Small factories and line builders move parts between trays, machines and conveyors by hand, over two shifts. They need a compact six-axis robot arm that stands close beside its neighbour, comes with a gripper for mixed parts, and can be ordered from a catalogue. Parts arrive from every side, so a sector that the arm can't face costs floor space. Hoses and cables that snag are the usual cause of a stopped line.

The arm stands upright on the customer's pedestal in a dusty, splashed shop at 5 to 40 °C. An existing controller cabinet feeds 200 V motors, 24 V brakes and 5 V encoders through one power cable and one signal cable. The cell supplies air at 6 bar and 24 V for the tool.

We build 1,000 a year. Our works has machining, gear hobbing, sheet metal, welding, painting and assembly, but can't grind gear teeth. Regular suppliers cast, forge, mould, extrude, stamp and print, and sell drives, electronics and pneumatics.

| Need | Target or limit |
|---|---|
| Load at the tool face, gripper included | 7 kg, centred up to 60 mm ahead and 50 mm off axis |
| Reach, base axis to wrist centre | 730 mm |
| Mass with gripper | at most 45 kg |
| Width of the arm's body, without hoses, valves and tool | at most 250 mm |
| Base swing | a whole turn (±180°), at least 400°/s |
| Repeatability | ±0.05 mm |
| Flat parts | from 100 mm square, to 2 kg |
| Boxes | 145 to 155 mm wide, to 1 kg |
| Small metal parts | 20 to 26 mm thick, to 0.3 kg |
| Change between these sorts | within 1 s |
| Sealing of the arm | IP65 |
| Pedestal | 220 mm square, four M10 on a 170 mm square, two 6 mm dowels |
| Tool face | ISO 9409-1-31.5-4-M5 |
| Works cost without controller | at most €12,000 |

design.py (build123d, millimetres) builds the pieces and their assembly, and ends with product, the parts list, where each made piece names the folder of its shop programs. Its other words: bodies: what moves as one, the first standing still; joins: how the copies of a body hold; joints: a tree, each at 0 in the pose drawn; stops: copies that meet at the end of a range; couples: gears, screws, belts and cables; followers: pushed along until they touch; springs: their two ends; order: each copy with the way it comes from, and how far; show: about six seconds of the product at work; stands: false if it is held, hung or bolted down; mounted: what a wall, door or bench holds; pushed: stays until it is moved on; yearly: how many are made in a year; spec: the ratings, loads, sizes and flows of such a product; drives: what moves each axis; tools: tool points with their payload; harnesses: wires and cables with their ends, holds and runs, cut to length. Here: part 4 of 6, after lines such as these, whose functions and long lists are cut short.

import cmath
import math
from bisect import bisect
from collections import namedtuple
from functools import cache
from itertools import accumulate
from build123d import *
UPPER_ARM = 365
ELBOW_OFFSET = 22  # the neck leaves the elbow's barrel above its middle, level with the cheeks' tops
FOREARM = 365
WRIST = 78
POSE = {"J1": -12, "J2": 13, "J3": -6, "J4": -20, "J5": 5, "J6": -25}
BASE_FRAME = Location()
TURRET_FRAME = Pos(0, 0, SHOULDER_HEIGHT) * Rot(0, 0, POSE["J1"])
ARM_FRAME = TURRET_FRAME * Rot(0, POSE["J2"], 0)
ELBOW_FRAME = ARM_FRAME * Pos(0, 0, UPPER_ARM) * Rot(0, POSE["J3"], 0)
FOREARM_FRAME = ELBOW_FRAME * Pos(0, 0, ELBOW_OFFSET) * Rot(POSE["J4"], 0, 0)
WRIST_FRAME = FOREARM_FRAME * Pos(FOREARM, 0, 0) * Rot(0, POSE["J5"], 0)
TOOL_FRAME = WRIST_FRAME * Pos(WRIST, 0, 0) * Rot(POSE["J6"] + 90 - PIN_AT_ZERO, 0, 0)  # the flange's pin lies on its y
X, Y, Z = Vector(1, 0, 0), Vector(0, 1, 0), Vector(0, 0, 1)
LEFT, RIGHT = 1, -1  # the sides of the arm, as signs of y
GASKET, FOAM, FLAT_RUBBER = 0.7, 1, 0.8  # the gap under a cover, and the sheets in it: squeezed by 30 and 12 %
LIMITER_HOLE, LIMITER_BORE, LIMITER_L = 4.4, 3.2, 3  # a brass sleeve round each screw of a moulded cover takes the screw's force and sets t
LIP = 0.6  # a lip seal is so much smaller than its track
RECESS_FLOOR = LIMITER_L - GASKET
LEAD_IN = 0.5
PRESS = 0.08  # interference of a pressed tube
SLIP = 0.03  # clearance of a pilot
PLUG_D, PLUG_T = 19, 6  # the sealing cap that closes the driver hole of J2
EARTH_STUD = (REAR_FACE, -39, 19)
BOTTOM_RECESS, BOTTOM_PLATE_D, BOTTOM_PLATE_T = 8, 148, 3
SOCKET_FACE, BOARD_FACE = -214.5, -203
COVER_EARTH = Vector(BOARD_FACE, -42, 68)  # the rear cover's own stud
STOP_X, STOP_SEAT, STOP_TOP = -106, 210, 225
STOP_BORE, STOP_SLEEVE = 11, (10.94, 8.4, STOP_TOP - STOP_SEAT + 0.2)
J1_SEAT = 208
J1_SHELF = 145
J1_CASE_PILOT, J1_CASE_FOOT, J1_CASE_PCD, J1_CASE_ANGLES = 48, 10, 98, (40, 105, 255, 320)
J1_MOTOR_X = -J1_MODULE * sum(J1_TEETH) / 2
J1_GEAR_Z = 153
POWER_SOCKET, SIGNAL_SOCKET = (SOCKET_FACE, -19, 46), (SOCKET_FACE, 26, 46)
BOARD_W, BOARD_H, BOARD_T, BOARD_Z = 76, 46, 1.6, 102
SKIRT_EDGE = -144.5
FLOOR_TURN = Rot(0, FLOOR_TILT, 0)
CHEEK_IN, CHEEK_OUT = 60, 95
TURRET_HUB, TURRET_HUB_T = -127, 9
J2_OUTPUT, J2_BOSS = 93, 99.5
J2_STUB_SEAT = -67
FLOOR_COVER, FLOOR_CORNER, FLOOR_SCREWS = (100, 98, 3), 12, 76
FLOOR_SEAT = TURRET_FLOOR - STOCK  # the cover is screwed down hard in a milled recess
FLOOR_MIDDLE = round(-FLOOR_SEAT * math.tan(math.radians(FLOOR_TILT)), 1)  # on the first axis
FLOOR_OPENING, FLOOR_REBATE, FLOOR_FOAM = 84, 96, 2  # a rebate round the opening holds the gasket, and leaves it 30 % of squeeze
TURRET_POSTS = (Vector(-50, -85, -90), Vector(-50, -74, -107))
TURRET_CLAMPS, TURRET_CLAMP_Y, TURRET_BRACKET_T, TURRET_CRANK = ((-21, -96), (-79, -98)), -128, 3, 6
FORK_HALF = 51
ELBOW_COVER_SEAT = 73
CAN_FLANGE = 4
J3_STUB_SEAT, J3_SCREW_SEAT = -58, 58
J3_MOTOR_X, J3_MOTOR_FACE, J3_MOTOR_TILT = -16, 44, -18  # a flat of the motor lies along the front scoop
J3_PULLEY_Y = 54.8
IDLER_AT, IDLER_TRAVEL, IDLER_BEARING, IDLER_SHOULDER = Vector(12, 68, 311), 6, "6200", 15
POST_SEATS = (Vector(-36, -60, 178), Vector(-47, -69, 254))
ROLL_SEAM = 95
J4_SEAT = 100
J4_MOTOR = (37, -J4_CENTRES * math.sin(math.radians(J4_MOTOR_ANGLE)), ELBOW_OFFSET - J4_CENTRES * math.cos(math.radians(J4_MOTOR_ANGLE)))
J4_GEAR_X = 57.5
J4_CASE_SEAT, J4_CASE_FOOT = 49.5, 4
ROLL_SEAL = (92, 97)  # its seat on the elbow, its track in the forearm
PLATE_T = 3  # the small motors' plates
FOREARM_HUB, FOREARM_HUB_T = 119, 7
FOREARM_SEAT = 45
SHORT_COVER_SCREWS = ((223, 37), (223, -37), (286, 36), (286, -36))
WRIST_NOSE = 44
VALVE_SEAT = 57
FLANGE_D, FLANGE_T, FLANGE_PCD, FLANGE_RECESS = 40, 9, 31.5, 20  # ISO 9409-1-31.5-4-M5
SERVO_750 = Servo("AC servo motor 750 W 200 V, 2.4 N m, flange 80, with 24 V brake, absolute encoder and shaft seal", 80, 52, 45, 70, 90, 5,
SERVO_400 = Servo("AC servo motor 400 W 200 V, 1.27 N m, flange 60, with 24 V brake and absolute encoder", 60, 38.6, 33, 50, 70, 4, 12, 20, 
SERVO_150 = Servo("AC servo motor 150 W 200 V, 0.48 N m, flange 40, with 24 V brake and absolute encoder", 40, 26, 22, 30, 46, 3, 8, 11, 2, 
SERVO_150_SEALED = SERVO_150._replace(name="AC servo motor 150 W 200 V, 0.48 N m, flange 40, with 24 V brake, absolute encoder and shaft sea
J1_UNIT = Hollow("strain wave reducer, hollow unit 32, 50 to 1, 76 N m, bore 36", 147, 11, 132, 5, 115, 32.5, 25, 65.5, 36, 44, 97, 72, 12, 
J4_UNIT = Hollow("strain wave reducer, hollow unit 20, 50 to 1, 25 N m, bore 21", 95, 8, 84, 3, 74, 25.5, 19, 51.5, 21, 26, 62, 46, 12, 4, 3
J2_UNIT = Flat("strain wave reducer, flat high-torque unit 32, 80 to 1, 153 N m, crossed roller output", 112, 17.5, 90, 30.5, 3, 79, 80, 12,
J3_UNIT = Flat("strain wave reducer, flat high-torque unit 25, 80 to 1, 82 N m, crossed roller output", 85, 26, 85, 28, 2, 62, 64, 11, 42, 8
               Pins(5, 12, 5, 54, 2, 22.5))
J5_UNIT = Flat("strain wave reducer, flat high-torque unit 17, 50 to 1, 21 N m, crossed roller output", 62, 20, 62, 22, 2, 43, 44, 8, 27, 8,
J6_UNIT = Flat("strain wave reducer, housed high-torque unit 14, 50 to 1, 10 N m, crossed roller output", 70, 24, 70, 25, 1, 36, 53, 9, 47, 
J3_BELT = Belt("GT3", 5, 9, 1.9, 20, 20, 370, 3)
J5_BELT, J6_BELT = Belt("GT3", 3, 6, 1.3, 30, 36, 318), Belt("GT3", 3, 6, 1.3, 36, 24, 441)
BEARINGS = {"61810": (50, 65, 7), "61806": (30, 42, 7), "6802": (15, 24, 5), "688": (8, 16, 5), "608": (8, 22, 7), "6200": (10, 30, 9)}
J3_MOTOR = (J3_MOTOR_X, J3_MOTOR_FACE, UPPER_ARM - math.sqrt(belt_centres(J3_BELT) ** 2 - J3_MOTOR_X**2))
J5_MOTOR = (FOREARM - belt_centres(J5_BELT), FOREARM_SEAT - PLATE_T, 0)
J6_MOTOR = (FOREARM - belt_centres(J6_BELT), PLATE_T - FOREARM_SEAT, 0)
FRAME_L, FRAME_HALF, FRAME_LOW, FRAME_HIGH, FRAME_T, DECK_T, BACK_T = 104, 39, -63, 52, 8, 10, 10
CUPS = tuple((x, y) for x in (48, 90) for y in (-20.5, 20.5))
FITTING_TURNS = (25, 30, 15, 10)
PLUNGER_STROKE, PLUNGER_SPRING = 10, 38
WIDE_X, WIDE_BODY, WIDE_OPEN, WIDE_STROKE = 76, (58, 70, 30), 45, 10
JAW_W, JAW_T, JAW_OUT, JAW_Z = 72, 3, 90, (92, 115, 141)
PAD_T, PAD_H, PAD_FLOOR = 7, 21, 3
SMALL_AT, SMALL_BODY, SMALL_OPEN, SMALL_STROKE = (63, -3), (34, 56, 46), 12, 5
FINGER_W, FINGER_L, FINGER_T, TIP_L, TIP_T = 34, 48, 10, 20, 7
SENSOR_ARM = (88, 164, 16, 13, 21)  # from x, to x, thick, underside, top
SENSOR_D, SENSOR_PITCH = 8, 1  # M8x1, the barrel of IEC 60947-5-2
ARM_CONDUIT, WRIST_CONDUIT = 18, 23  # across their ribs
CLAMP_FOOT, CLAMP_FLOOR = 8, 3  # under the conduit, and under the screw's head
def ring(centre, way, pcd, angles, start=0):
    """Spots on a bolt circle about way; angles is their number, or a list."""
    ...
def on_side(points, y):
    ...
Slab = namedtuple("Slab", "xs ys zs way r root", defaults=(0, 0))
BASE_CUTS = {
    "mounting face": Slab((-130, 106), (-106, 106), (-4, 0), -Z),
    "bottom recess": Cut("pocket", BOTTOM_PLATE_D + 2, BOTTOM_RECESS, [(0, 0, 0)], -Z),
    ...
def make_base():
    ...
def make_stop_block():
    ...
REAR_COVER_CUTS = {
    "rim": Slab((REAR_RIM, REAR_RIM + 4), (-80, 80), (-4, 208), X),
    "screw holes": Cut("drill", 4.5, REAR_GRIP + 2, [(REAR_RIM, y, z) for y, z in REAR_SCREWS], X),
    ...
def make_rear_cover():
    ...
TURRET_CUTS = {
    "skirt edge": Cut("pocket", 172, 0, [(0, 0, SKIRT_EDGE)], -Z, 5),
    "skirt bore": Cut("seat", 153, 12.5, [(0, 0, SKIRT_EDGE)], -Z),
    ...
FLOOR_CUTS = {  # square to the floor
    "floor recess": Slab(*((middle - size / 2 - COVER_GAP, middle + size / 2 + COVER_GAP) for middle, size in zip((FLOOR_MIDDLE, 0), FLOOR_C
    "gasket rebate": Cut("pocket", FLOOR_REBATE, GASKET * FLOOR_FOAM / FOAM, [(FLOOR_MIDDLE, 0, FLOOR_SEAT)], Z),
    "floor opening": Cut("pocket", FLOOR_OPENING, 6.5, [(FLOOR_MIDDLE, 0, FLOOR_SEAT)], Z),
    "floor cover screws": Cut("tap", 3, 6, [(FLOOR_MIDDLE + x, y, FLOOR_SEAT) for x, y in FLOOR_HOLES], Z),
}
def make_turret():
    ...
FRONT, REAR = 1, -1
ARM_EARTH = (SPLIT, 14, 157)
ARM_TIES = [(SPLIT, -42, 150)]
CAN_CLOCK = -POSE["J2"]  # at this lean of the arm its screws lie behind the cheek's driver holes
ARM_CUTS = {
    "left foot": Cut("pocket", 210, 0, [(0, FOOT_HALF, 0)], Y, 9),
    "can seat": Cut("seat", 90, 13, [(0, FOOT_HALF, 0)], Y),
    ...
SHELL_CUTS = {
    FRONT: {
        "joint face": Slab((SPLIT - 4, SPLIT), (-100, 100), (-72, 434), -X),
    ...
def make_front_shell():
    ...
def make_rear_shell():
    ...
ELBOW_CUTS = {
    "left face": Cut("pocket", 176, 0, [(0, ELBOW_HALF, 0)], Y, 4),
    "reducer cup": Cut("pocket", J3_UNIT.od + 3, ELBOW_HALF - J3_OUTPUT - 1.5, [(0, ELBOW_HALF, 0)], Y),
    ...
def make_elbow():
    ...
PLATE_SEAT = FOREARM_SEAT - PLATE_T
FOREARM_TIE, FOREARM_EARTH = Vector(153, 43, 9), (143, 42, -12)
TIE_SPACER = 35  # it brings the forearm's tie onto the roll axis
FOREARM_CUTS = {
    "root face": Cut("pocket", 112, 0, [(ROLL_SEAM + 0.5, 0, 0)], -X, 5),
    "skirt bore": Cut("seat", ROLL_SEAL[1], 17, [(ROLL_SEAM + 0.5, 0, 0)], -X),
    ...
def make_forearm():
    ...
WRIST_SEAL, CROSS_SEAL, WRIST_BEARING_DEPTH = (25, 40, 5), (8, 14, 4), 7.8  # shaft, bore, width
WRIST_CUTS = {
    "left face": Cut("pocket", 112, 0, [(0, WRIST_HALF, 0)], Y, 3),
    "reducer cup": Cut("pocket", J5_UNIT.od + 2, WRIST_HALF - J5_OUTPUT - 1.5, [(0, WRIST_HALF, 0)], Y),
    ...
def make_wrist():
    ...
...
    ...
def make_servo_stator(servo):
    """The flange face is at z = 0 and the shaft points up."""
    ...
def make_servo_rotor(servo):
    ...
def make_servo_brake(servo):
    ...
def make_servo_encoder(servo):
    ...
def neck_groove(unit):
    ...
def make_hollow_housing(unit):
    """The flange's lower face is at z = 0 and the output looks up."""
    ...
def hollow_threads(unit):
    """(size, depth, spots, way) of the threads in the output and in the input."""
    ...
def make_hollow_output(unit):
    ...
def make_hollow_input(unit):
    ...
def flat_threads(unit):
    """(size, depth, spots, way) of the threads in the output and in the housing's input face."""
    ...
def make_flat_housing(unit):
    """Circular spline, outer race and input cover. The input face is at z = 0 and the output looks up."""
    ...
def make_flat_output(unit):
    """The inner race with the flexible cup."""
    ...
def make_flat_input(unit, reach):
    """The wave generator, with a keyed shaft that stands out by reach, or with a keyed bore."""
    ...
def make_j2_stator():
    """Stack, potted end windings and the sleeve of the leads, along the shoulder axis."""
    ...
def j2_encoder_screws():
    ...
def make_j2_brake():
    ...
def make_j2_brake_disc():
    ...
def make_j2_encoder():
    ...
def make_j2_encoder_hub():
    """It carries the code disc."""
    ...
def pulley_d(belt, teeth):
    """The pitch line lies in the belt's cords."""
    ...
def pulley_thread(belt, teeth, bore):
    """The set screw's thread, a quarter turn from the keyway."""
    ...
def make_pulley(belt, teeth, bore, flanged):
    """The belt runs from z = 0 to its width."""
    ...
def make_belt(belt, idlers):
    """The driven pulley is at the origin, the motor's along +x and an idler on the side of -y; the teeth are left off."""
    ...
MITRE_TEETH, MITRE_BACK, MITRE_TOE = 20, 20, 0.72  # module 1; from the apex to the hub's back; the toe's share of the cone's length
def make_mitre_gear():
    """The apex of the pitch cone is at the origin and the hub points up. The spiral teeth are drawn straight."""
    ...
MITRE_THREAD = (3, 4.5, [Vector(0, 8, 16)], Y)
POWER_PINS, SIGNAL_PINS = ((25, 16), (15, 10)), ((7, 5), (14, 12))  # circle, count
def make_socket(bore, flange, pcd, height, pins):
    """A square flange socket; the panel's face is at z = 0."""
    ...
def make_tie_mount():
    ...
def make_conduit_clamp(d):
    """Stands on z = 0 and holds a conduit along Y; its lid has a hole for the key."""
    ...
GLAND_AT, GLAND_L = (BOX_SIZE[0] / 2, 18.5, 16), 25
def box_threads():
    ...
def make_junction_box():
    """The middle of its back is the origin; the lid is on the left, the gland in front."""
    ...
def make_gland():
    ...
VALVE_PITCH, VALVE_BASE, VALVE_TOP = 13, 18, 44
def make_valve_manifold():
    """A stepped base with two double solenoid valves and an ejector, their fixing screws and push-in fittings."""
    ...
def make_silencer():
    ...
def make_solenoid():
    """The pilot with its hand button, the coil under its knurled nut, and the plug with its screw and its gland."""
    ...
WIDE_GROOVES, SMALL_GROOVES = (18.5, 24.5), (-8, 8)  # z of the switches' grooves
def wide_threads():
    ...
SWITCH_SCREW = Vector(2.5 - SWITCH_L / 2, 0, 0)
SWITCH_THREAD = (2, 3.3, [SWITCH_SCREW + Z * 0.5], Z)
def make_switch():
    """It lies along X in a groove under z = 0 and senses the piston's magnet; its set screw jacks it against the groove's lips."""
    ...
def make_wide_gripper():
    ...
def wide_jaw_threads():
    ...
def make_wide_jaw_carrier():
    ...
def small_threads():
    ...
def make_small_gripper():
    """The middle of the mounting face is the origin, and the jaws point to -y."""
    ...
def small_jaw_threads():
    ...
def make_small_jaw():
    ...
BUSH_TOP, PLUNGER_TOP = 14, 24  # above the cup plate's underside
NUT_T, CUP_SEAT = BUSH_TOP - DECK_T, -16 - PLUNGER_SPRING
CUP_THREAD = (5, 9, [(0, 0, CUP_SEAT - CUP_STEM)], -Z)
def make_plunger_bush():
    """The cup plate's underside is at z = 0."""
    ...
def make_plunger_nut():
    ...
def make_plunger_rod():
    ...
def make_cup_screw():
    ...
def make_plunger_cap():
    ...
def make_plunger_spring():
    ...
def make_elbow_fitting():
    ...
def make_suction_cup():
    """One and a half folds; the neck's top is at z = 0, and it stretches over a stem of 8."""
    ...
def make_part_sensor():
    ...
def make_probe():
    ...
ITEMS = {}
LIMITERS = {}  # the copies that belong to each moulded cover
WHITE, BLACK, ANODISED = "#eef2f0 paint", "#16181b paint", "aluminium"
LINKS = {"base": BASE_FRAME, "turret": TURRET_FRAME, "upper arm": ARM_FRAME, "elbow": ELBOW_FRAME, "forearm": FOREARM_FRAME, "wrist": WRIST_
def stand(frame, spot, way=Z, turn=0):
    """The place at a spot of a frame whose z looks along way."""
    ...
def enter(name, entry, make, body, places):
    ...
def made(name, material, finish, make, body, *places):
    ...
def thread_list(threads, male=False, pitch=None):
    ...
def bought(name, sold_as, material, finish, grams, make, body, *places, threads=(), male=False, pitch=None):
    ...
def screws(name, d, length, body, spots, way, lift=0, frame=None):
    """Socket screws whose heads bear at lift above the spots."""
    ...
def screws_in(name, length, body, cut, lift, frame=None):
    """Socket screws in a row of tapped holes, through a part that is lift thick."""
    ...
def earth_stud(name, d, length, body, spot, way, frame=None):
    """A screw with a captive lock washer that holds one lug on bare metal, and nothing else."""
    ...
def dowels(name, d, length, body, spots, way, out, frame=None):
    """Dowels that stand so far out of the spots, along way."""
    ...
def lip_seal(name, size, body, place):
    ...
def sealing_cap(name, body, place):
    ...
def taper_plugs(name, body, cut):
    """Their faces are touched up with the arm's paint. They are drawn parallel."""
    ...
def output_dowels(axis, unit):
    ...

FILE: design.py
def bearing(name, size, grams, inner_body, outer_body, place):
    bore, outside, width = BEARINGS[size]
    for part, body in (("inner", inner_body), ("outer", outer_body)):
        entry = {"bought": f"BEARING {size}"} if len(size) < 5 else {"bought": f"thin section bearing {bore} x {outside} x {width}, radial, sealed", "material": "bearing steel", "grams": grams / 2}
        enter(f"{name} {part} ring", entry | {"finish": "ground steel"}, lambda part=part: make_bearing_ring(size, part == "inner"), body, [place])


def servo(axis, motor, body, place):
    for part, make, share, finish in (("stator", make_servo_stator, 0.55, "black paint"), ("brake", make_servo_brake, 0.22, "dark grey paint"), ("encoder", make_servo_encoder, 0.05, "#b02020 plastic")):
        bought(f"{axis} motor {part}", motor.name, "steel", finish, round(motor.grams * share), lambda make=make: make(motor), body, place)
    bought(f"{axis} motor rotor", motor.name, "steel", "bright steel", round(motor.grams * 0.18), lambda: make_servo_rotor(motor), f"{axis} rotor", place)
    spots = motor_screws(motor, 0)[1::2] if motor is SERVO_400 else motor_screws(motor, 0)
    screws(f"{axis} motor screw", motor.screw, {SERVO_750: 16, SERVO_400: 12, SERVO_150: 8, SERVO_150_SEALED: 10}[motor], body, spots, -Z, servo_flange(motor), place)


def hollow_reducer(axis, unit, fixed, moved, place):
    output, driven = hollow_threads(unit)
    bought(f"{axis} reducer housing", unit.name, "alloy steel", "grey steel", unit.grams[0], lambda: make_hollow_housing(unit), fixed, place)
    bought(f"{axis} reducer output", unit.name, "bearing steel", "bright steel", unit.grams[1], lambda: make_hollow_output(unit), moved, place, threads=[output])
    bought(f"{axis} wave generator", unit.name, "alloy steel", "bright steel", unit.grams[2], lambda: make_hollow_input(unit), f"{axis} input", place, threads=[driven])
    screws(f"{axis} reducer screw", unit.screw, {3: 14, 5: 20}[unit.screw], fixed, ring((0, 0, unit.flange), Z, unit.pcd, 12), Z, 0, place)
    size = unit.neck.bore - 2 * unit.neck.cord, unit.neck.cord
    enter(f"{axis} O-ring", {"bought": "ORING {:g}x{:g}".format(*size), "finish": "black rubber"}, lambda: make_o_ring(*size), fixed, [place * Pos(0, 0, neck_groove(unit))])


def flat_reducer(axis, unit, fixed, moved, spinning, place, reach):
    output, housing = flat_threads(unit)
    bought(f"{axis} reducer housing", unit.name, "alloy steel", "bright steel", unit.grams[0], lambda: make_flat_housing(unit), fixed, place, threads=[housing] * (unit in (J3_UNIT, J5_UNIT)))
    bought(f"{axis} reducer output", unit.name, "bearing steel", "bright steel", unit.grams[1], lambda: make_flat_output(unit), moved, place, threads=[output])
    bought(f"{axis} wave generator", unit.name, "alloy steel", "grey steel", unit.grams[2], lambda: make_flat_input(unit, reach), spinning, place)


def set_screw(name, body, place, thread, bore):
    enter(f"{name} set screw", {"bought": "ISO4026 M3x3", "finish": "blackened steel"}, make_set_screw, body, [stand(place, (0, bore / 2 + 3, thread[2][0].Z), Y)])


def belt_drive(axis, belt, bore, body, driven_body, motor_place, driven_place, belt_place, *idler_places):
    for name, teeth, on, place, flanged in ((f"{axis} motor pulley", belt.driver, f"{axis} rotor", motor_place, False), (f"{axis} driven pulley", belt.driven, driven_body, driven_place, True)):
        thread = pulley_thread(belt, teeth, bore)
        bought(name, f"timing pulley {belt.profile} {belt.pitch}M, {teeth} teeth, {belt.width} wide, bore {bore} with keyway" + ", flanged" * flanged, "aluminium", "aluminium",
               round(0.002 * belt.width * (pulley_d(belt, teeth) ** 2 - bore**2)), lambda t=teeth, f=flanged: make_pulley(belt, t, bore, f), on, place, threads=[thread])
        set_screw(name, on, place, thread, bore)
    bought(f"{axis} belt", f"timing belt {belt.profile} {belt.pitch}M, {belt.length} long, {belt.width} wide", "rubber CR", "black rubber", round(belt.length * belt.width * belt.pitch / 1300),
           lambda: make_belt(belt, [(belt_place.inverse() * place).position for place in idler_places]), body, belt_place)


def cover(name, make, body, seal=None, make_seal=None, seal_shift=0, finish="#eef2f0 plastic"):
    data = COVERS[name]
    made(name, "PC-ABS", finish, make, body)
    if seal:
        made(seal, "foam", "#5a6062 rubber", make_seal, body, LINKS[body] * Pos(0, seal_shift, 0))
    first = sum(map(len, LIMITERS.values())) + 1
    LIMITERS[name] = [f"Compression limiter-{k}" for k in range(first, first + len(data.screws))]
    bought("Compression limiter", f"compression limiter, knurled sleeve, bore {LIMITER_BORE}, {LIMITER_L} long", "brass", "brass", 0.2, lambda: make_ring(LIMITER_HOLE + PRESS, LIMITER_BORE, LIMITER_L), body,
           *(stand(LINKS[body], spot, Y * data.side) for spot in on_side(data.screws, data.side * (data.rim - GASKET))))
    own = len(SHORT_COVER_SCREWS) if name == "Short cover" else len(data.screws)
    for label, length, spots in ((f"{name} screw", 8, data.screws[:own]), ("Nose screw", 12, data.screws[own:])):
        if spots:
            screws(label, 3, length, body, on_side(spots, data.side * data.rim), Y * data.side, RECESS_FLOOR)


def conduit_clamp(name, body, *places, screw=8, d=ARM_CONDUIT):
    bought(name, f"conduit clamp with lid, for {d} mm corrugated conduit", "PA6", "black plastic", round(d / 3), lambda: make_conduit_clamp(d), body, *places)
    for place in places:
        screws(f"{name} screw", 5, screw, body, [(0, 0, CLAMP_FLOOR)], Z, 0, place)


def tie_mount(name, body, place, length):
    bought(name, "cable tie mount, screwed, M3", "PA6", "white plastic", 1, make_tie_mount, body, place)
    screws(f"{name} screw", 3, length, body, [(0, 0, 3)], Z, 0, place)


# The castings are heat treated to T6 before they are milled
CAST, TURNING_STEEL, SHAFT_STEEL, PLATE_STEEL, BAR = "aluminium A356", "steel C45", "alloy steel 42CrMo4", "mild steel S235", "aluminium 6061-T6"
# The spur gears reach 14.5 m/s in J1 and 8.9 m/s in J4, and need grade 6. No machine here grinds teeth, so no quench may follow the hob: they are finish-hobbed
# on their ground bores, in bar that comes quenched and tempered to 30 HRC. That bears 650 MPa on the flanks for good, and the peak torques give 480 and 560
GEAR_STEEL = "alloy steel 42CrMo4"

# Base and J1
J1_PLACE = Pos(0, 0, J1_SEAT)
J1_CASE_PLACE = Pos(0, 0, J1_SHELF)
J1_MOTOR_PLACE = stand(BASE_FRAME, (J1_MOTOR_X, 0, J1_SHELF), Z, 90)
BOARD_PLACE = stand(BASE_FRAME, (BOARD_FACE, 0, BOARD_Z), X)
made("Base", CAST, WHITE, make_base, "base")
made("Rear cover", CAST, WHITE, make_rear_cover, "base")
made("Rear gasket", "rubber NBR", "#5a6062 rubber", make_rear_gasket, "base")
screws("Rear cover screw", 4, 25, "base", REAR_COVER_CUTS["screw seats"].spots, -X)
made("Bottom plate", PLATE_STEEL, "zinc steel", make_bottom_plate, "base", Pos(0, 0, BOTTOM_RECESS - GASKET - BOTTOM_PLATE_T))
made("Bottom gasket", "rubber NBR", "#5a6062 rubber", make_bottom_gasket, "base", Pos(0, 0, BOTTOM_RECESS - GASKET))
screws_in("Bottom screw", 8, "base", BASE_CUTS["bottom screws"], GASKET + BOTTOM_PLATE_T)
STOP_PLACE = Pos(STOP_X, 0, STOP_SEAT)
made("Stop block", PLATE_STEEL, "zinc steel", make_stop_block, "stop", STOP_PLACE)
bought("Stop sleeve", "spacer sleeve {:g} x {:g} x {:g}, hardened".format(*STOP_SLEEVE), "steel", "zinc steel", 5, lambda: make_ring(*STOP_SLEEVE), "base", STOP_PLACE)
screws_in("Stop bolt", 30, "base", BASE_CUTS["stop bolt"], STOP_SLEEVE[2])
bought("Power socket", "M40 flange socket, 26 poles, 250 V 8 A, IP67, its leading earth contact bonded to the shell", "zinc", "nickel", 110, lambda: make_socket(34, 40, 44, 22, POWER_PINS), "base", stand(BASE_FRAME, POWER_SOCKET, -X))
bought("Signal socket", "M23 flange socket, 17 poles, IP67", "zinc", "nickel", 40, lambda: make_socket(20, 27, 29, 18, SIGNAL_PINS), "base", stand(BASE_FRAME, SIGNAL_SOCKET, -X))
screws_in("Socket screw", 8, "base", REAR_COVER_CUTS["socket screws"], 3)
made("Battery board", "FR4", "green", make_battery_board, "base", BOARD_PLACE)
screws_in("Board screw", 6, "base", REAR_COVER_CUTS["board screws"], BOARD_T)
hollow_reducer("J1", J1_UNIT, "base", "turret", J1_PLACE)
ITEMS["J1 reducer output"].copies[0] = ("turret", J1_PLACE * Rot(0, 0, POSE["J1"]))
made("J1 wheel", GEAR_STEEL, "grey steel", make_j1_wheel, "J1 input", Pos(0, 0, J1_GEAR_Z))
screws("J1 wheel screw", 4, 16, "J1 input", TURNED["J1 wheel"].cuts["screw holes"].spots, -Z, 0, Pos(0, 0, J1_GEAR_Z))
servo("J1", SERVO_750, "base", J1_MOTOR_PLACE)
made("J1 pinion", GEAR_STEEL, "grey steel", make_j1_pinion, "J1 rotor", J1_MOTOR_PLACE * Pos(0, 0, J1_GEAR_Z - 0.5 - J1_SHELF))
made("J1 gear case", BAR, ANODISED, make_j1_gear_case, "base", J1_CASE_PLACE)
lip_seal("J1 case seal", J1_CASE_SEAL, "base", J1_CASE_PLACE * Pos(0, 0, -J1_CASE_SEAL[2]))
bought("J1 grease plug", "breather plug M5, opens at 0.2 bar", "brass", "brass", 3, make_breather, "base", stand(J1_CASE_PLACE, J1_PORT, -X), threads=[(5, 5, [(0, 0, 0)], Z)], male=True)
screws_in("J1 case screw", 20, "base", BASE_CUTS["gear case screws"], J1_CASE_FOOT)
tie_mount("Base tie mount", "base", stand(BASE_FRAME, (*BASE_TIE, BOTTOM_RECESS - GASKET), Z, 80), 6)
earth_stud("Earth", 4, 6, "base", EARTH_STUD, -X)
earth_stud("Cover earth", 4, 6, "base", COVER_EARTH, X)

# Turret and J2
J2_AXIS = stand(ARM_FRAME, (0, 0, 0), Y)
J2_PLACE = J2_AXIS * Pos(0, 0, CAN_FACE) * Rot(0, 0, CAN_CLOCK)
J2_STUB = stand(TURRET_FRAME, (0, J2_STUB_SEAT, 0), Y)
made("Turret", CAST, BLACK, make_turret, "turret")
screws("J1 output screw", 5, 16, "turret", TURRET_CUTS["hub holes"].spots, Z, TURRET_HUB_T)
cover("Cable cover", make_cable_cover, "turret", finish="#16181b plastic")  # it is bedded in a bead of sealant

bought("J1 seal", "lip seal 147 x 153 x 3, NBR, made to order", "rubber NBR", "black rubber", 6, lambda: make_ring(153 + LIP / 2, J1_UNIT.od - LIP, 3), "turret", TURRET_FRAME * Pos(0, 0, SKIRT_EDGE + LEAD_IN))
made("J1 tube", BAR, ANODISED, make_j1_tube, "turret", TURRET_FRAME * Pos(0, 0, TURRET_HUB))
FLOOR_PLACE = TURRET_FRAME * FLOOR_TURN * Pos(FLOOR_MIDDLE, 0, FLOOR_SEAT)
made("Floor cover", "aluminium 5052-H32", BLACK, make_floor_cover, "turret", FLOOR_PLACE)
made("Floor gasket", "foam", "#5a6062 rubber", make_floor_gasket, "turret", FLOOR_PLACE * Pos(0, 0, -FLOOR_FOAM))
screws_in("Floor screw", 8, "turret", FLOOR_CUTS["floor cover screws"], FLOOR_COVER[2], TURRET_FRAME * FLOOR_TURN)
cover("Left shoulder cap", make_left_shoulder_cap, "turret", "Shoulder gasket", make_shoulder_gasket)
cover("Right shoulder cap", make_right_shoulder_cap, "turret", "Shoulder gasket", make_shoulder_gasket, FOAM - 2 * (CHEEK_OUT + GASKET))
flat_reducer("J2", J2_UNIT, "upper arm", "turret", "J2 rotor", J2_PLACE, 0)
ITEMS["J2 reducer output"].copies[0] = ("turret", stand(TURRET_FRAME, (0, CAN_FACE, 0), Y))
ITEMS["J2 wave generator"].copies[0] = ("J2 rotor", J2_AXIS * Pos(0, 0, CAN_FACE))
screws("J2 output screw", 6, 16, "turret", TURRET_CUTS["drive holes"].spots, Y)
output_dowels("J2", J2_UNIT)
sealing_cap("J2 output cap", "turret", stand(TURRET_FRAME, (0, J2_OUTPUT - PLUG_T, 0), Y))
screws_in("J2 reducer screw", 30, "upper arm", ARM_CUTS["can screws"], CAN_FLANGE + J2_UNIT.ring)
made("Motor can", BAR, ANODISED, make_motor_can, "upper arm", J2_AXIS)
made("End shield", BAR, ANODISED, make_end_shield, "upper arm", J2_AXIS)
made("Rotor shaft", SHAFT_STEEL, "bright steel", make_rotor_shaft, "J2 rotor", J2_AXIS)
lip_seal("J2 shaft seal", J2_SHAFT_SEAL, "upper arm", J2_AXIS * Pos(0, 0, CAN_SEAL - J2_SHAFT_SEAL[2]))
J2_HUB_END = J2_AXIS * Pos(0, 0, SHAFT_SHOULDER + WAVE_HUB)
bought("Shaft end washer", "shaft end washer 4.3 x 16 x 1.5, hardened", "steel", "blackened steel", 2, lambda: make_ring(16, 4.3, END_WASHER_T), "J2 rotor", J2_HUB_END)
enter("Shaft end screw", {"bought": "ISO7380 M4x10", "finish": "blackened steel"}, make_button_screw, "J2 rotor", [J2_HUB_END * Pos(0, 0, END_WASHER_T)])
dowels("Stator pin", 3, 8, "upper arm", [STATOR_PIN], X, 8, J2_AXIS)
J2_MOTOR, J2_BRAKE = "frameless torque motor 85 x 26, bore 51, 2.7 N m, 200 V winding potted in epoxy, with key groove", "spring-applied brake 2.5 N m, 24 V, bore 12, 70 x 20"
bought("J2 motor stator", J2_MOTOR, "laminated silicon steel", "copper", 515, make_j2_stator, "upper arm", J2_AXIS)
bought("J2 motor rotor", J2_MOTOR, "steel ring with neodymium magnets", "nickel", 216, lambda: make_ring(61.8, 51, J2_STACK), "J2 rotor", J2_AXIS * Pos(0, 0, STACK_END))
bought("J2 brake", J2_BRAKE, "steel", "dark grey paint", 330, make_j2_brake, "upper arm", J2_AXIS, threads=[j2_encoder_screws()])
bought("J2 brake disc", J2_BRAKE, "steel", "grey steel", 70, make_j2_brake_disc, "J2 rotor", J2_AXIS)
J2_ENCODER = "absolute multi-turn kit encoder 38, bore 6, 17 bit, 5 V, serial"
bought("J2 encoder", J2_ENCODER, "aluminium", "#b02020 plastic", 26, make_j2_encoder, "upper arm", J2_AXIS)
bought("J2 encoder hub", J2_ENCODER, "aluminium", "aluminium", 4, make_j2_encoder_hub, "J2 rotor", J2_AXIS * KEY_HOLE_TURN, threads=[ENCODER_THREAD])
set_screw("Encoder", "J2 rotor", J2_AXIS * KEY_HOLE_TURN, ENCODER_THREAD, 6)
bought("Shaft key", "parallel key DIN 6885 A 4 x 4 x 10", "steel", "bright steel", 1, make_key, "J2 rotor", *(J2_AXIS * Pos(c.xs[0], 0, sum(c.zs) / 2) for c in TURNED["Rotor shaft"].cuts.values() if isinstance(c, Slab)))
bearing("J2 front bearing", "6802", 7, "J2 rotor", "upper arm", J2_AXIS * Pos(0, 0, CAN_WALL))
bearing("J2 back bearing", "6802", 7, "J2 rotor", "upper arm", J2_AXIS * Pos(0, 0, SHIELD_FRONT - 5))
for shield_way in CAN_SCREW_WAYS:
    screws("Shield screw", 3, 8, "upper arm", [shield_way * (45 - SLIP / 2) + Z * (CAN_END + 3)], shield_way, 0, J2_AXIS)
screws_in("Brake screw", 25, "upper arm", TURNED["End shield"].cuts["brake screws"], BRAKE_L, J2_AXIS)
earth_stud("J2 earth", 3, 6, "upper arm", J2_EARTH, -Z, J2_AXIS)
screws("Encoder screw", 3, 8, "upper arm", j2_encoder_screws()[2], -Z, 3, J2_AXIS)
made("Stub", TURNING_STEEL, "blackened steel", make_stub, "turret", J2_STUB)
screws_in("J2 stub screw", 10, "turret", TURRET_CUTS["stub screws"], 4)
tie_mount("J2 tie mount", "turret", stand(J2_STUB, STUB_TIE, -Z), 8)
earth_stud("Turret earth", 3, 6, "turret", STUB_EARTH, -Z, J2_STUB)
bearing("J2 support bearing", "61810", 52, "turret", "upper arm", J2_STUB * Pos(0, 0, 9.5))

# Upper arm and J3
J3_PLACE = stand(ARM_FRAME, (0, FORK_HALF, UPPER_ARM), -Y)
J3_MOTOR_PLACE = stand(ARM_FRAME, J3_MOTOR, Y, J3_MOTOR_TILT)
J3_STUB = stand(ARM_FRAME, (0, J3_STUB_SEAT, UPPER_ARM), Y, 180)
J3_PULLEY = stand(ARM_FRAME, (0, J3_PULLEY_Y, UPPER_ARM), Y)
IDLER_PLACE, IDLER_CLAMP = (stand(ARM_FRAME, (IDLER_AT.X, y, IDLER_AT.Z), Y) for y in (J3_PULLEY_Y, ELBOW_COVER_SEAT))
IDLER_WASHER = (15, 5.3, 1.2)
made("Front shell", CAST, WHITE, make_front_shell, "upper arm")
made("Rear shell", CAST, WHITE, make_rear_shell, "upper arm")
screws("Fork screw", 4, 35, "upper arm", SHELL_CUTS[FRONT]["screw recesses"].spots, X)
screws("Foot screw", 4, 20, "upper arm", SHELL_CUTS[REAR]["screw recesses"].spots, -X)
dowels("Shell dowel", 5, 12, "upper arm", SHELL_CUTS[FRONT]["dowel holes"].spots, X, 7)
cover("Left elbow cover", make_left_elbow_cover, "upper arm", "Elbow gasket", make_elbow_gasket)
cover("Right elbow cover", make_right_elbow_cover, "upper arm", "Elbow gasket", make_elbow_gasket, FOAM - 2 * (ELBOW_COVER_SEAT + GASKET))
servo("J3", SERVO_400, "upper arm", J3_MOTOR_PLACE)
made("J3 motor bracket", BAR, ANODISED, make_j3_motor_bracket, "upper arm")
screws_in("J3 bracket screw", 25, "upper arm", SHELL_CUTS[FRONT]["bracket screws"], J3_FOOT_GRIP)
earth_stud("Arm earth", 4, 6, "upper arm", ARM_EARTH, -X)
flat_reducer("J3", J3_UNIT, "upper arm", "elbow", "J3 input", J3_PLACE, 13.5)
ITEMS["J3 reducer output"].copies[0] = ("elbow", stand(ELBOW_FRAME, (0, FORK_HALF, 0), -Y))
screws("J3 reducer screw", 4, 16, "upper arm", ARM_CUTS["reducer holes"].spots, Y)
belt_drive("J3", J3_BELT, SERVO_400.shaft, "upper arm", "J3 input", J3_MOTOR_PLACE * Pos(0, 0, J3_PULLEY_Y - J3_MOTOR_FACE), J3_PULLEY,
           J3_PULLEY * Rot(0, 0, math.degrees(math.atan2(UPPER_ARM - J3_MOTOR[2], J3_MOTOR_X))), IDLER_PLACE)
made("Idler pin", TURNING_STEEL, "blackened steel", make_idler_pin, "upper arm", IDLER_PLACE)
bearing("J3 idler", IDLER_BEARING, 32, "upper arm", "J3 idler", IDLER_PLACE)
bought("Idler washer", "large washer ISO 7093-1, 5.3 x 15 x 1.2, hardened", "steel", "zinc steel", 1.5, lambda: make_ring(*IDLER_WASHER), "upper arm", IDLER_CLAMP)
screws("Idler screw", 5, 16, "upper arm", [(0, 0, IDLER_WASHER[2])], Z, 0, IDLER_CLAMP)
made("Stub", TURNING_STEEL, "blackened steel", make_stub, "upper arm", J3_STUB)
screws_in("J3 stub screw", 10, "upper arm", ARM_CUTS["stub screws"], 4)
bearing("J3 support bearing", "61810", 52, "upper arm", "elbow", J3_STUB * Pos(0, 0, 9.5))
tie_mount("Arm tie mount", "upper arm", stand(ARM_FRAME, ARM_TIES[0], -X), 8)
tie_mount("J3 tie mount", "upper arm", stand(J3_STUB, STUB_TIE, -Z), 8)

# Elbow and J4
J4_PLACE = stand(ELBOW_FRAME, (J4_SEAT, 0, ELBOW_OFFSET), X)
J4_MOTOR_PLACE = stand(ELBOW_FRAME, J4_MOTOR, X)
J4_WHEEL_PLACE, J4_CASE_PLACE = (stand(ELBOW_FRAME, (x, 0, ELBOW_OFFSET), X) for x in (J4_GEAR_X, J4_CASE_SEAT))
made("Elbow", CAST, WHITE, make_elbow, "elbow")
screws("J3 output screw", 5, 12, "elbow", ELBOW_CUTS["output screw seats"].spots, -Y)
output_dowels("J3", J3_UNIT)
earth_stud("Elbow earth", 3, 6, "elbow", ELBOW_CUTS["earth screw"].spots[0], -Y)
tie_mount("Elbow tie mount", "elbow", stand(ELBOW_FRAME, ELBOW_CUTS["tie screw"].spots[0], -Y, 90), 8)
servo("J4", SERVO_150_SEALED, "elbow", J4_MOTOR_PLACE)
made("J4 gear case", BAR, ANODISED, make_j4_gear_case, "elbow", J4_CASE_PLACE)
lip_seal("J4 case seal", J4_CASE_SEAL, "elbow", J4_CASE_PLACE)
# The plug's head stands in the elbow's access hole, so that it can't drop inside
bought("J4 grease plug", "shoulder screw 4 x 16, thread M3, head 6", "stainless steel", "bright steel", 2, make_shoulder_screw, "elbow",
       stand(J4_CASE_PLACE, CASES["J4 gear case"].cuts["grease hole"].spots[0], Y), threads=[(3, 4, [(0, 0, 0)], Z)], male=True)
taper_plugs("J4 access plug", "elbow", ELBOW_CUTS["grease access"])
dowels("J4 case dowel", 4, 8, "elbow", ELBOW_CUTS["gear case dowels"].spots, X, J4_CASE_FOOT)
screws_in("J4 case screw", 10, "elbow", ELBOW_CUTS["gear case screws"], J4_CASE_FOOT)
made("J4 pinion", GEAR_STEEL, "grey steel", make_j4_pinion, "J4 rotor", J4_MOTOR_PLACE * Pos(0, 0, J4_GEAR_X - 0.5 - J4_MOTOR[0]))
hollow_reducer("J4", J4_UNIT, "elbow", "forearm", J4_PLACE)
ITEMS["J4 reducer output"].copies[0] = ("forearm", stand(FOREARM_FRAME, (J4_SEAT, 0, 0), X))
made("J4 wheel", GEAR_STEEL, "grey steel", make_j4_wheel, "J4 input", J4_WHEEL_PLACE)
screws("J4 wheel screw", 3, 16, "J4 input", TURNED["J4 wheel"].cuts["screw holes"].spots, -Z, 0, J4_WHEEL_PLACE)

# Forearm, J5 and J6
J5_KEY_TURN = 90  # the pulley is fitted with its set screw toward the nose, where no screw head bars the driver
J5_PLACE = stand(FOREARM_FRAME, (FOREARM, PLATE_SEAT, 0), -Y, J5_KEY_TURN)
J5_MOTOR_PLACE, J6_MOTOR_PLACE = stand(FOREARM_FRAME, J5_MOTOR, Y, 90), stand(FOREARM_FRAME, J6_MOTOR, -Y, -90)  # their sockets share the gap between them
BELT_RISE = PLATE_T + 1.2  # from a small motor's face to its belt
J5_PULLEY, J6_PULLEY = (stand(FOREARM_FRAME, (FOREARM, side * (PLATE_SEAT + BELT_RISE), 0), Y * side) for side in (LEFT, RIGHT))
WRIST_STUB = stand(FOREARM_FRAME, (FOREARM, -PLATE_SEAT, 0), Y)
CROSS_AXIS, J6_AXIS = stand(WRIST_FRAME, (0, 0, 0), -Y, 180 / MITRE_TEETH), stand(WRIST_FRAME, (0, 0, 0), X)
made("Forearm", CAST, WHITE, make_forearm, "forearm")
screws("J4 output screw", 4, 12, "forearm", FOREARM_CUTS["hub holes"].spots, X, FOREARM_HUB_T)
bought("J4 seal", "lip seal 92 x 97 x 3, lip outside, NBR, made to order", "rubber NBR", "black rubber", 3, lambda: make_ring(ROLL_SEAL[1] + LIP, ROLL_SEAL[0] - LIP / 2, 3), "elbow",
       stand(ELBOW_FRAME, (ROLL_SEAM + 1.2, 0, ELBOW_OFFSET), X))
taper_plugs("Driver hole plug", "forearm", FOREARM_CUTS["driver holes"])
bought("Tie spacer", f"hexagon spacer M3 x {TIE_SPACER}, male and female", "steel", "zinc steel", 7, make_spacer, "forearm", stand(FOREARM_FRAME, FOREARM_TIE, -Y), threads=[(3, 6, [(0, 0, 0)], Z)], male=True)
ITEMS["Tie spacer"].entry["threads"] += thread_list([SPACER_THREAD])
tie_mount("Forearm tie mount", "forearm", stand(FOREARM_FRAME, FOREARM_TIE - Y * TIE_SPACER, -Y, -90), 8)
earth_stud("Forearm earth", 3, 6, "forearm", FOREARM_EARTH, -Y)
made("J4 tube", BAR, ANODISED, make_j4_tube, "forearm", stand(FOREARM_FRAME, (FOREARM_HUB, 0, 0), X))
cover("Short cover", make_short_cover, "forearm", "Short gasket", make_short_gasket)
cover("Long cover", make_long_cover, "forearm", "Long gasket", make_long_gasket)
for wrist_axis, wrist_motor in (("J5", J5_MOTOR_PLACE), ("J6", J6_MOTOR_PLACE)):
    servo(wrist_axis, SERVO_150, "forearm", wrist_motor)
    made("Belt motor plate", PLATE_STEEL, "zinc steel", make_belt_motor_plate, "forearm", wrist_motor * Rot(0, 0, -90))
    screws_in(f"{wrist_axis} plate screw", 8, "forearm", FOREARM_CUTS[f"{wrist_axis} plate screws"], PLATE_T)
flat_reducer("J5", J5_UNIT, "forearm", "wrist", "J5 input", J5_PLACE, 11)
ITEMS["J5 reducer output"].copies[0] = ("wrist", stand(WRIST_FRAME, (0, PLATE_SEAT, 0), -Y))
made("Reducer plate", PLATE_STEEL, "zinc steel", make_reducer_plate, "forearm", stand(FOREARM_FRAME, (FOREARM, PLATE_SEAT, 0), Y))
screws("J5 reducer screw", 3, 10, "forearm", ring((FOREARM, FOREARM_SEAT, 0), Y, J5_UNIT.pcd, (60, 90, 120, 180, 240, 270, 300)), Y)
screws_in("Reducer plate screw", 8, "forearm", FOREARM_CUTS["side plate screws"], PLATE_T)
belt_drive("J5", J5_BELT, SERVO_150.shaft, "forearm", "J5 input", J5_MOTOR_PLACE * Pos(0, 0, BELT_RISE), J5_PULLEY * Rot(0, 0, -J5_KEY_TURN), J5_PULLEY * Rot(0, 0, 180))
made("Wrist stub", TURNING_STEEL, "blackened steel", make_wrist_stub, "forearm", WRIST_STUB)
screws_in("Wrist stub screw", 8, "forearm", FOREARM_CUTS["stub screws"], PLATE_T)
bearing("J5 support bearing", "61806", 26, "forearm", "wrist", WRIST_STUB * Pos(0, 0, 7.5))
for cross_z in (-PLATE_T, 17):
    bearing("Cross shaft bearing", "688", 4, "cross shaft", "forearm", WRIST_STUB * Pos(0, 0, cross_z))
made("Cross shaft", SHAFT_STEEL, "bright steel", make_cross_shaft, "cross shaft", CROSS_AXIS)
bought("Cross key", "parallel key DIN 6885 A 2 x 2 x 6", "steel", "bright steel", 0.2, lambda: make_key(SMALL_KEY), "cross shaft", *(CROSS_AXIS * Pos(c.xs[0], 0, sum(c.zs) / 2) for c in TURNED["Cross shaft"].cuts.values()))
bought("J6 key", "parallel key DIN 6885 A 2 x 2 x 6", "steel", "bright steel", 0.2, lambda: make_key(SMALL_KEY), "J6 input", J6_AXIS * CROSS_AXIS.inverse() * ITEMS["Cross key"].copies[0][1])
belt_drive("J6", J6_BELT, SERVO_150.shaft, "forearm", "cross shaft", J6_MOTOR_PLACE * Pos(0, 0, BELT_RISE), CROSS_AXIS * Pos(0, 0, PLATE_SEAT + BELT_RISE), J6_PULLEY * Rot(0, 0, 180))
for mitre_body, mitre_place in (("cross shaft", CROSS_AXIS), ("J6 input", J6_AXIS)):
    bought("Mitre gear", "spiral mitre gear of a matched pair, module 1, 20 teeth, bore 8 with keyway, case-hardened, teeth ground", "alloy steel", "blackened steel", 14, make_mitre_gear, mitre_body, mitre_place,
           threads=[MITRE_THREAD])
    set_screw("Mitre", mitre_body, mitre_place, MITRE_THREAD, 8)
made("Wrist", CAST, WHITE, make_wrist, "wrist")

lip_seal("Wrist seal", WRIST_SEAL, "wrist", stand(WRIST_FRAME, WRIST_CUTS["seal seat"].spots[0], Y))
lip_seal("Cross shaft seal", CROSS_SEAL, "forearm", WRIST_STUB * Pos(0, 0, 12))
taper_plugs("Wrist grease plug", "wrist", WRIST_CUTS["grease port"])
screws("J5 output screw", 3, 12, "wrist", WRIST_CUTS["output holes"].spots, -Y, 6)
flat_reducer("J6", J6_UNIT, "wrist", "tool", "J6 input", J6_AXIS * Pos(0, 0, WRIST_NOSE), WRIST_NOSE - 8.5)
ITEMS["J6 reducer output"].copies[0] = ("tool", stand(TOOL_FRAME, (WRIST_NOSE - WRIST, 0, 0), X, -J6_UNIT.pins.start))
bearing("J6 shaft bearing", "608", 12, "J6 input", "wrist", J6_AXIS * Pos(0, 0, MITRE_BACK))
screws_in("J6 reducer screw", 25, "wrist", WRIST_CUTS["reducer screws"], J6_UNIT.ring - 4)
FLANGE_PLACE = stand(TOOL_FRAME, (0, 0, 0), X)
made("Tool flange", TURNING_STEEL, "nickel", make_tool_flange, "tool", FLANGE_PLACE)
screws("Flange screw", 3, 10, "tool", TURNED["Tool flange"].cuts["screw holes"].spots, Z, 0, FLANGE_PLACE)

# Gripper
WIDE_PLACE = TOOL_FRAME * Pos(WIDE_X, 0, FRAME_HIGH)
SMALL_PLACE = TOOL_FRAME * Pos(SMALL_AT[0], -FRAME_HALF, SMALL_AT[1])
CUP_PLACES = [TOOL_FRAME * Pos(x, y, FRAME_LOW) for x, y in CUPS]
WIDE_GRIPPER = "wide gripper, twin air cylinder, bore 16, stroke 20, with magnet piston and speed controls"
SMALL_GRIPPER = "parallel gripper, air cylinder, bore 20, stroke 10, with magnet piston and speed controls"
VALVES = "valve manifold 24 V with two 5/2 solenoid valves, a vacuum ejector with switch, and two silencers"
made("Centring ring", TURNING_STEEL, "blackened steel", make_centring_ring, "tool", FLANGE_PLACE)
bought("Tool dowel", "stepped dowel pin 5 m6 x 16, end 4.9 x 3, hardened and ground", "steel", "ground steel", 2.4, lambda: make_stepped_dowel(J6_UNIT.pins), "tool",
       stand(FLANGE_PLACE, (FLANGE_PCD / 2, 0, J6_UNIT.pins.out - J6_UNIT.pins.length - FLANGE_T)))
for plate_name, plate_make in (("Back plate", make_back_plate), ("Side plate", make_side_plate), ("Cup plate", make_cup_plate), ("Top plate", make_top_plate), ("Sensor arm", make_sensor_arm)):
    made(plate_name, BAR, ANODISED, plate_make, "tool")
dowels("Sensor dowel", 5, 12, "tool", [SENSOR_DOWEL], Y, 8)
screws("Tool screw", 5, 12, "tool", TOOL_SCREWS, X, -5)
screws("Corner screw", 4, 16, "tool", sum(CORNER_SCREWS.values(), []), -X, -4)
for plate_name, plate_spots in SIDE_SCREWS.items():
    screws(f"{plate_name} screw", 4, 12, "tool", on_side(plate_spots, -FRAME_HALF), -Y, -4)
bought("Part sensor", "diffuse light sensor M8x1, 24 V PNP, with knurled hood", "stainless steel", "bright steel", 20, make_part_sensor, "tool", stand(TOOL_FRAME, (SENSOR_ARM[1], SENSOR_Y, SENSOR_Z), X),
       threads=[(SENSOR_D, 7, [(0, 0, 0)], Z)], male=True, pitch=SENSOR_PITCH)
bought("Probe", "pushing probe M5 x 66, stainless", "stainless steel", "bright steel", 12, make_probe, "tool", stand(TOOL_FRAME, MILLED["Sensor arm"].cuts["pipe thread"].spots[0], X),
       threads=[(5, 5, [(0, 0, 0)], Z)], male=True)
bought("Wide gripper", WIDE_GRIPPER, "aluminium", ANODISED, 330, make_wide_gripper, "tool", WIDE_PLACE, threads=[wide_threads()])
screws("Wide gripper screw", 4, 16, "tool", WIDE_SCREWS, -Z)
bought("Small gripper", SMALL_GRIPPER, "aluminium", ANODISED, 200, make_small_gripper, "tool", SMALL_PLACE, threads=[small_threads()])
screws("Small gripper screw", 5, 16, "tool", SMALL_SCREWS, Y)
SWITCH_PLACES = [*(stand(WIDE_PLACE, (WIDE_BODY[0] / 2, y, z), X) for y, z in zip((12, -4), WIDE_GROOVES)),
                 *(stand(SMALL_PLACE, (-SMALL_BODY[0] / 2, y, z), -X) for y, z in zip((-32, -27), SMALL_GROOVES))]
bought("Cylinder switch", "solid-state cylinder switch 24 V, 2 wire", "PBT", "black plastic", 0.5, make_switch, "tool", *SWITCH_PLACES, threads=[SWITCH_THREAD])
enter("Switch set screw", {"bought": "ISO4026 M2x3", "finish": "blackened steel"}, lambda: make_set_screw(2, 0.9), "tool", [place * Pos(SWITCH_SCREW) for place in SWITCH_PLACES])
for jaw_body, jaw_turn in (("left jaw", 0), ("right jaw", 180)):
    jaw_frame = WIDE_PLACE * Rot(0, 0, jaw_turn) * Pos(-WIDE_X, 0, -FRAME_HIGH)
    bought("Jaw carrier", WIDE_GRIPPER, "aluminium", ANODISED, 125, make_wide_jaw_carrier, jaw_body, WIDE_PLACE * Rot(0, 0, jaw_turn), threads=[wide_jaw_threads()])
    made("Jaw", "stainless steel 304", "stainless steel", make_jaw, jaw_body, jaw_frame)
    screws("Jaw screw", 5, 10, jaw_body, JAW_SCREWS, Y, 0, jaw_frame)
    made("Jaw pad", "rubber NR", "#b8962e rubber", make_jaw_pad, jaw_body, stand(jaw_frame, (WIDE_X, JAW_OUT - JAW_T, JAW_Z[2]), -Y))
    screws("Pad screw", 3, 8, jaw_body, PAD_SCREWS, -Y, JAW_T + PAD_FLOOR, jaw_frame)
for finger_body, finger_side in (("upper finger", 1), ("lower finger", -1)):
    finger_frame = TOOL_FRAME * Pos(SMALL_AT[0], 0, SMALL_AT[1] + finger_side * (FINGER_SEAT + FINGER_T / 2)) * Rot(0, 90 - 90 * finger_side, 0)
    bought("Small jaw", SMALL_GRIPPER, "stainless steel", "grey steel", 18, make_small_jaw, finger_body, SMALL_PLACE * Rot(0, 90 - 90 * finger_side, 0), threads=[small_jaw_threads()])
    made("Finger", BAR, ANODISED, make_finger, finger_body, finger_frame)
    screws("Finger screw", 4, 16, finger_body, [(*p, 0) for p in FINGER_SCREWS], Z, FINGER_T / 2, finger_frame)
    tip_frame = finger_frame * Rot(0, 180, 0) * Pos(0, 0, FINGER_T / 2)
    made("Finger tip", BAR, ANODISED, make_finger_tip, finger_body, tip_frame)
    screws("Tip screw", 3, 10, finger_body, [(*p, 0) for p in TIP_SCREWS], Z, TIP_T - 3.2, tip_frame)
for cup_number, cup_place in enumerate(CUP_PLACES, 1):
    bought("Plunger bush", "guide bush M12x1, bore 7, for a suction cup's stem", "brass", "nickel", 18, make_plunger_bush, "tool", cup_place, threads=[(12, BUSH_TOP, [(0, 0, BUSH_TOP)], Z)], male=True, pitch=1)
    bought("Plunger nut", "panel nut M12x1, 17 across flats", "brass", "nickel", 6, make_plunger_nut, "tool", cup_place * Pos(0, 0, DECK_T), threads=[(12, NUT_T, [(0, 0, NUT_T)], Z)], pitch=1)
    bought("Plunger rod", "hollow stem 7 mm for a suction cup, stroke 10", "stainless steel", "bright steel", 42, make_plunger_rod, f"plunger {cup_number}", cup_place,
           threads=[(6, 5, [(0, 0, BUSH_TOP + 5)], Z)], male=True)
    bought("Plunger cap", "reducing socket M6 to M5, 10 across flats", "brass", "nickel", 5, make_plunger_cap, f"plunger {cup_number}", cup_place,
           threads=[(6, 5.5, [(0, 0, BUSH_TOP)], -Z), (5, 4.5, [(0, 0, PLUNGER_TOP)], Z)])
    bought("Cup fitting", "push-in elbow fitting M5 for 4 mm hose", "PBT", "black plastic", 4, make_elbow_fitting, f"plunger {cup_number}", cup_place * Pos(0, 0, PLUNGER_TOP) * Rot(0, 0, FITTING_TURNS[cup_number - 1]),
           threads=[(5, 4, [(0, 0, 0)], Z)], male=True)
    made("Plunger spring", "stainless steel 304", "bright steel", make_plunger_spring, "tool", cup_place * Pos(0, 0, -6 - PLUNGER_SPRING))
    bought("Suction cup", "bellows suction cup 35 mm, 1.5 folds, NBR, for a hollow screw", "rubber NBR", "black rubber", 7, make_suction_cup, f"plunger {cup_number}", cup_place * Pos(0, 0, CUP_SEAT))
    bought("Cup screw", "hollow screw M5 x 8 for a suction cup, head 16", "brass", "nickel", 4, make_cup_screw, f"plunger {cup_number}", stand(cup_place, CUP_THREAD[2][0], -Z),
           threads=[(5, 8, [(0, 0, 0)], Z)], male=True)
ITEMS["Plunger rod"].entry["threads"] += thread_list([CUP_THREAD])

# Brackets, valves and conduit clamps
ARM_BRACKET_PLACE = ARM_FRAME * Pos(POST_SEATS[0].X, 0, POST_SEATS[0].Z) * Rot(0, math.degrees(math.atan2(POST_RISE.X, POST_RISE.Z)), 0)

MANIFOLD_PLACE = FOREARM_FRAME * Pos(*MANIFOLD_AT, VALVE_DECK)
BOX_PLACE = FOREARM_FRAME * UPRIGHT * Pos(*BOX_AT)
GLAND_PLACE = stand(BOX_PLACE, GLAND_AT, X)
STAND_CLAMP_PLACE = stand(FOREARM_FRAME * UPRIGHT, STAND_CLAMP, -Y, -38)
made("Turret bracket", PLATE_STEEL, BLACK, make_turret_bracket, "turret")
for post_name, post_make, post_seat, post_screw in zip(("Upper turret post", "Lower turret post"), (make_upper_turret_post, make_lower_turret_post), TURRET_POSTS, (45, 55)):
    made(post_name, TURNING_STEEL, "blackened steel", post_make, "turret", stand(TURRET_FRAME, post_seat, -Y))
    screws(f"{post_name} screw", 5, post_screw, "turret", [(post_seat.X, TURRET_CLAMP_Y + TURRET_CRANK, post_seat.Z)], -Y)
conduit_clamp("Turret clamp", "turret", *(stand(TURRET_FRAME, spot, -Y, turn) for spot, turn in zip(on_side(TURRET_CLAMPS, TURRET_CLAMP_Y), (-82, -90))))
made("Arm bracket", BAR, BLACK, make_arm_bracket, "upper arm", ARM_BRACKET_PLACE)
for post_name, post_make, post_seat, post_screw in zip(("Long post", "Short post"), (make_long_post, make_short_post), POST_SEATS, (45, 35)):
    made(post_name, TURNING_STEEL, "blackened steel", post_make, "upper arm", stand(ARM_FRAME, post_seat, -Y))
    screws(f"{post_name} screw", 5, post_screw, "upper arm", [(post_seat.X, ARM_CLAMP_Y, post_seat.Z)], -Y, -MILLED["Arm bracket"].cuts["screw recesses"].depth)
conduit_clamp("Arm clamp", "upper arm", *(stand(ARM_BRACKET_PLACE, spot, -Y, turn) for spot, turn in zip(on_side(ARM_CLAMPS, ARM_CLAMP_Y), (0, 18))))
made("Valve plate", "aluminium 5052-H32", ANODISED, make_valve_plate, "forearm", FOREARM_FRAME * Pos(0, 0, VALVE_SEAT))
screws_in("Valve plate screw", 10, "forearm", FOREARM_CUTS["valve plate screws"], VALVE_PLATE_T)
made("Rear strap", "stainless steel 304", "stainless steel", make_rear_strap, "forearm")
made("Front strap", "stainless steel 304", "stainless steel", make_front_strap, "forearm")
screws("Stand screw", 4, 8, "forearm", [STRIPS[name].cuts["foot hole"].spots[0] for name in STRAPS], Z)
conduit_clamp("Stand clamp", "forearm", STAND_CLAMP_PLACE, screw=12)
enter("Stand clamp nut", {"bought": "ISO4032 M5"}, make_nut, "forearm", [stand(STAND_CLAMP_PLACE, (0, 0, -STAND_T), -Z)])
made("Deck bracket", "stainless steel 304", "stainless steel", make_deck_bracket, "forearm", FOREARM_FRAME * DECK_BRACKET)
screws("Deck bracket screw", 4, 8, "forearm", DECK_SCREWS, Z, 0, FOREARM_FRAME * DECK_BRACKET)
conduit_clamp("Deck clamp", "forearm", stand(FOREARM_FRAME * DECK_BRACKET * DECK_LEG, (DECK_CLAMP, 0, DECK_BRACKET_T / 2), Z, -90), d=WRIST_CONDUIT)
conduit_clamp("Gripper clamp", "tool", stand(TOOL_FRAME, GRIPPER_CLAMP, Y, -85), screw=10, d=WRIST_CONDUIT)
bought("Junction box", "junction box 88 x 72 x 40 with terminal strip, IP65", "ABS", "#cfd4d0 plastic", 110, make_junction_box, "forearm", BOX_PLACE, threads=[box_threads(), (20, 8, [GLAND_AT], X)])
screws("Box screw", 3, 8, "forearm", [STRIPS[name].cuts["box hole"].spots[0] for name in STRAPS], UPRIGHT_OUT)
bought("Gland", "cable gland M20x1.5, with a sealing insert for three cables", "PA6", "#dfe3e6 plastic", 9, make_gland, "forearm", GLAND_PLACE, threads=[(20, 8, [(0, 0, 0)], Z)], male=True)
bought("Valve manifold", VALVES, "aluminium", ANODISED, 190, make_valve_manifold, "forearm", MANIFOLD_PLACE)
bought("Solenoid", VALVES, "PA6", "black plastic", 20, make_solenoid, "forearm", *(MANIFOLD_PLACE * Pos(0, k * VALVE_PITCH, 0) * Rot(0, 0, a) for k in (-1, 0, 1) for a in (0, 180)))
bought("Silencer", VALVES, "brass", "brass", 4, make_silencer, "forearm", *(stand(MANIFOLD_PLACE, (x, 28, 8), Y) for x in (-14, 14)))
screws("Manifold screw", 4, 20, "forearm", [(x, y, VALVE_DECK + 15) for x, y in MANIFOLD_SCREWS], Z)


def copies(name):
    """Every copy of a piece, in its place."""
    piece = ITEMS[name].make()
    return [place * piece for _, place in ITEMS[name].copies]


def named(*names):
    """The names of all copies of these pieces; a name with a number stands for that copy alone."""
    return [copy for name in names for copy in ([f"{name}-{k + 1}" for k in range(len(ITEMS[name].copies))] if name in ITEMS else [name])]


def place_of(copy):
    name, _, number = named(copy)[0].rpartition("-")
    return ITEMS[name].copies[int(number) - 1][1]


if __name__ == "__main__":
    assembly = Compound(children=[
        *copies("Base"),  # Base
        *copies("Rear cover"),  # Rear cover
        *copies("Rear gasket"),  # Rear gasket
        *copies("Rear cover screw"),  # Rear cover screw
        *copies("Bottom plate"),  # Bottom plate
        *copies("Bottom gasket"),  # Bottom gasket
        *copies("Bottom screw"),  # Bottom screw
        *copies("Stop block"),  # Stop block
        *copies("Stop sleeve"),  # Stop sleeve
        *copies("Stop bolt"),  # Stop bolt
        *copies("Power socket"),  # Power socket
        *copies("Signal socket"),  # Signal socket
        *copies("Socket screw"),  # Socket screw
        *copies("Battery board"),  # Battery board
        *copies("Board screw"),  # Board screw
        *copies("J1 reducer housing"),  # J1 reducer housing
        *copies("J1 reducer output"),  # J1 reducer output
        *copies("J1 wave generator"),  # J1 wave generator
        *copies("J1 reducer screw"),  # J1 reducer screw
        *copies("J1 O-ring"),  # J1 O-ring
        *copies("J1 wheel"),  # J1 wheel
        *copies("J1 wheel screw"),  # J1 wheel screw
        *copies("J1 motor stator"),  # J1 motor stator
        *copies("J1 motor brake"),  # J1 motor brake
        *copies("J1 motor encoder"),  # J1 motor encoder
        *copies("J1 motor rotor"),  # J1 motor rotor
        *copies("J1 motor screw"),  # J1 motor screw
        *copies("J1 pinion"),  # J1 pinion
        *copies("J1 gear case"),  # J1 gear case
        *copies("J1 case seal"),  # J1 case seal
        *copies("J1 grease plug"),  # J1 grease plug
        *copies("J1 case screw"),  # J1 case screw
        *copies("Base tie mount"),  # Base tie mount
        *copies("Base tie mount screw"),  # Base tie mount screw
        *copies("Earth screw"),  # Earth screw
        *copies("Earth lock washer"),  # Earth lock washer
        *copies("Cover earth screw"),  # Cover earth screw
        *copies("Cover earth lock washer"),  # Cover earth lock washer
        *copies("Turret"),  # Turret
        *copies("J1 output screw"),  # J1 output screw
        *copies("Cable cover"),  # Cable cover
        *copies("Cable cover screw"),  # Cable cover screw
        *copies("J1 seal"),  # J1 seal
        *copies("J1 tube"),  # J1 tube
        *copies("Floor cover"),  # Floor cover
        *copies("Floor gasket"),  # Floor gasket
        *copies("Floor screw"),  # Floor screw
        *copies("Left shoulder cap"),  # Left shoulder cap
        *copies("Shoulder gasket"),  # Shoulder gasket
        *copies("Compression limiter"),  # Compression limiter
        *copies("Left shoulder cap screw"),  # Left shoulder cap screw
        *copies("Right shoulder cap"),  # Right shoulder cap
        *copies("Right shoulder cap screw"),  # Right shoulder cap screw
        *copies("J2 reducer housing"),  # J2 reducer housing
        *copies("J2 reducer output"),  # J2 reducer output
        *copies("J2 wave generator"),  # J2 wave generator

        *copies("J2 output screw"),  # J2 output screw
        *copies("J2 output dowel"),  # J2 output dowel
        *copies("J2 output cap"),  # J2 output cap
        *copies("J2 reducer screw"),  # J2 reducer screw
        *copies("Motor can"),  # Motor can
        *copies("End shield"),  # End shield
        *copies("Rotor shaft"),  # Rotor shaft
        *copies("J2 shaft seal"),  # J2 shaft seal
        *copies("Shaft end washer"),  # Shaft end washer
        *copies("Shaft end screw"),  # Shaft end screw
        *copies("Stator pin"),  # Stator pin
        *copies("J2 motor stator"),  # J2 motor stator
        *copies("J2 motor rotor"),  # J2 motor rotor
        *copies("J2 brake"),  # J2 brake
        *copies("J2 brake disc"),  # J2 brake disc
        *copies("J2 encoder"),  # J2 encoder
        *copies("J2 encoder hub"),  # J2 encoder hub
        *copies("Encoder set screw"),  # Encoder set screw
        *copies("Shaft key"),  # Shaft key
        *copies("J2 front bearing inner ring"),  # J2 front bearing inner ring
        *copies("J2 front bearing outer ring"),  # J2 front bearing outer ring
        *copies("J2 back bearing inner ring"),  # J2 back bearing inner ring
        *copies("J2 back bearing outer ring"),  # J2 back bearing outer ring
        *copies("Shield screw"),  # Shield screw
        *copies("Brake screw"),  # Brake screw
        *copies("J2 earth screw"),  # J2 earth screw
        *copies("J2 earth lock washer"),  # J2 earth lock washer
        *copies("Encoder screw"),  # Encoder screw
        *copies("Stub"),  # Stub
        *copies("J2 stub screw"),  # J2 stub screw
        *copies("J2 tie mount"),  # J2 tie mount
        *copies("J2 tie mount screw"),  # J2 tie mount screw
        *copies("Turret earth screw"),  # Turret earth screw
        *copies("Turret earth lock washer"),  # Turret earth lock washer
        *copies("J2 support bearing inner ring"),  # J2 support bearing inner ring
        *copies("J2 support bearing outer ring"),  # J2 support bearing outer ring
        *copies("Front shell"),  # Front shell
        *copies("Rear shell"),  # Rear shell
        *copies("Fork screw"),  # Fork screw
        *copies("Foot screw"),  # Foot screw
        *copies("Shell dowel"),  # Shell dowel
        *copies("Left elbow cover"),  # Left elbow cover
        *copies("Elbow gasket"),  # Elbow gasket
        *copies("Left elbow cover screw"),  # Left elbow cover screw
        *copies("Right elbow cover"),  # Right elbow cover
        *copies("Right elbow cover screw"),  # Right elbow cover screw
        *copies("J3 motor stator"),  # J3 motor stator
        *copies("J3 motor brake"),  # J3 motor brake
        *copies("J3 motor encoder"),  # J3 motor encoder
        *copies("J3 motor rotor"),  # J3 motor rotor
        *copies("J3 motor screw"),  # J3 motor screw
        *copies("J3 motor bracket"),  # J3 motor bracket
        *copies("J3 bracket screw"),  # J3 bracket screw
        *copies("Arm earth screw"),  # Arm earth screw
        *copies("Arm earth lock washer"),  # Arm earth lock washer
        *copies("J3 reducer housing"),  # J3 reducer housing
        *copies("J3 reducer output"),  # J3 reducer output
        *copies("J3 wave generator"),  # J3 wave generator
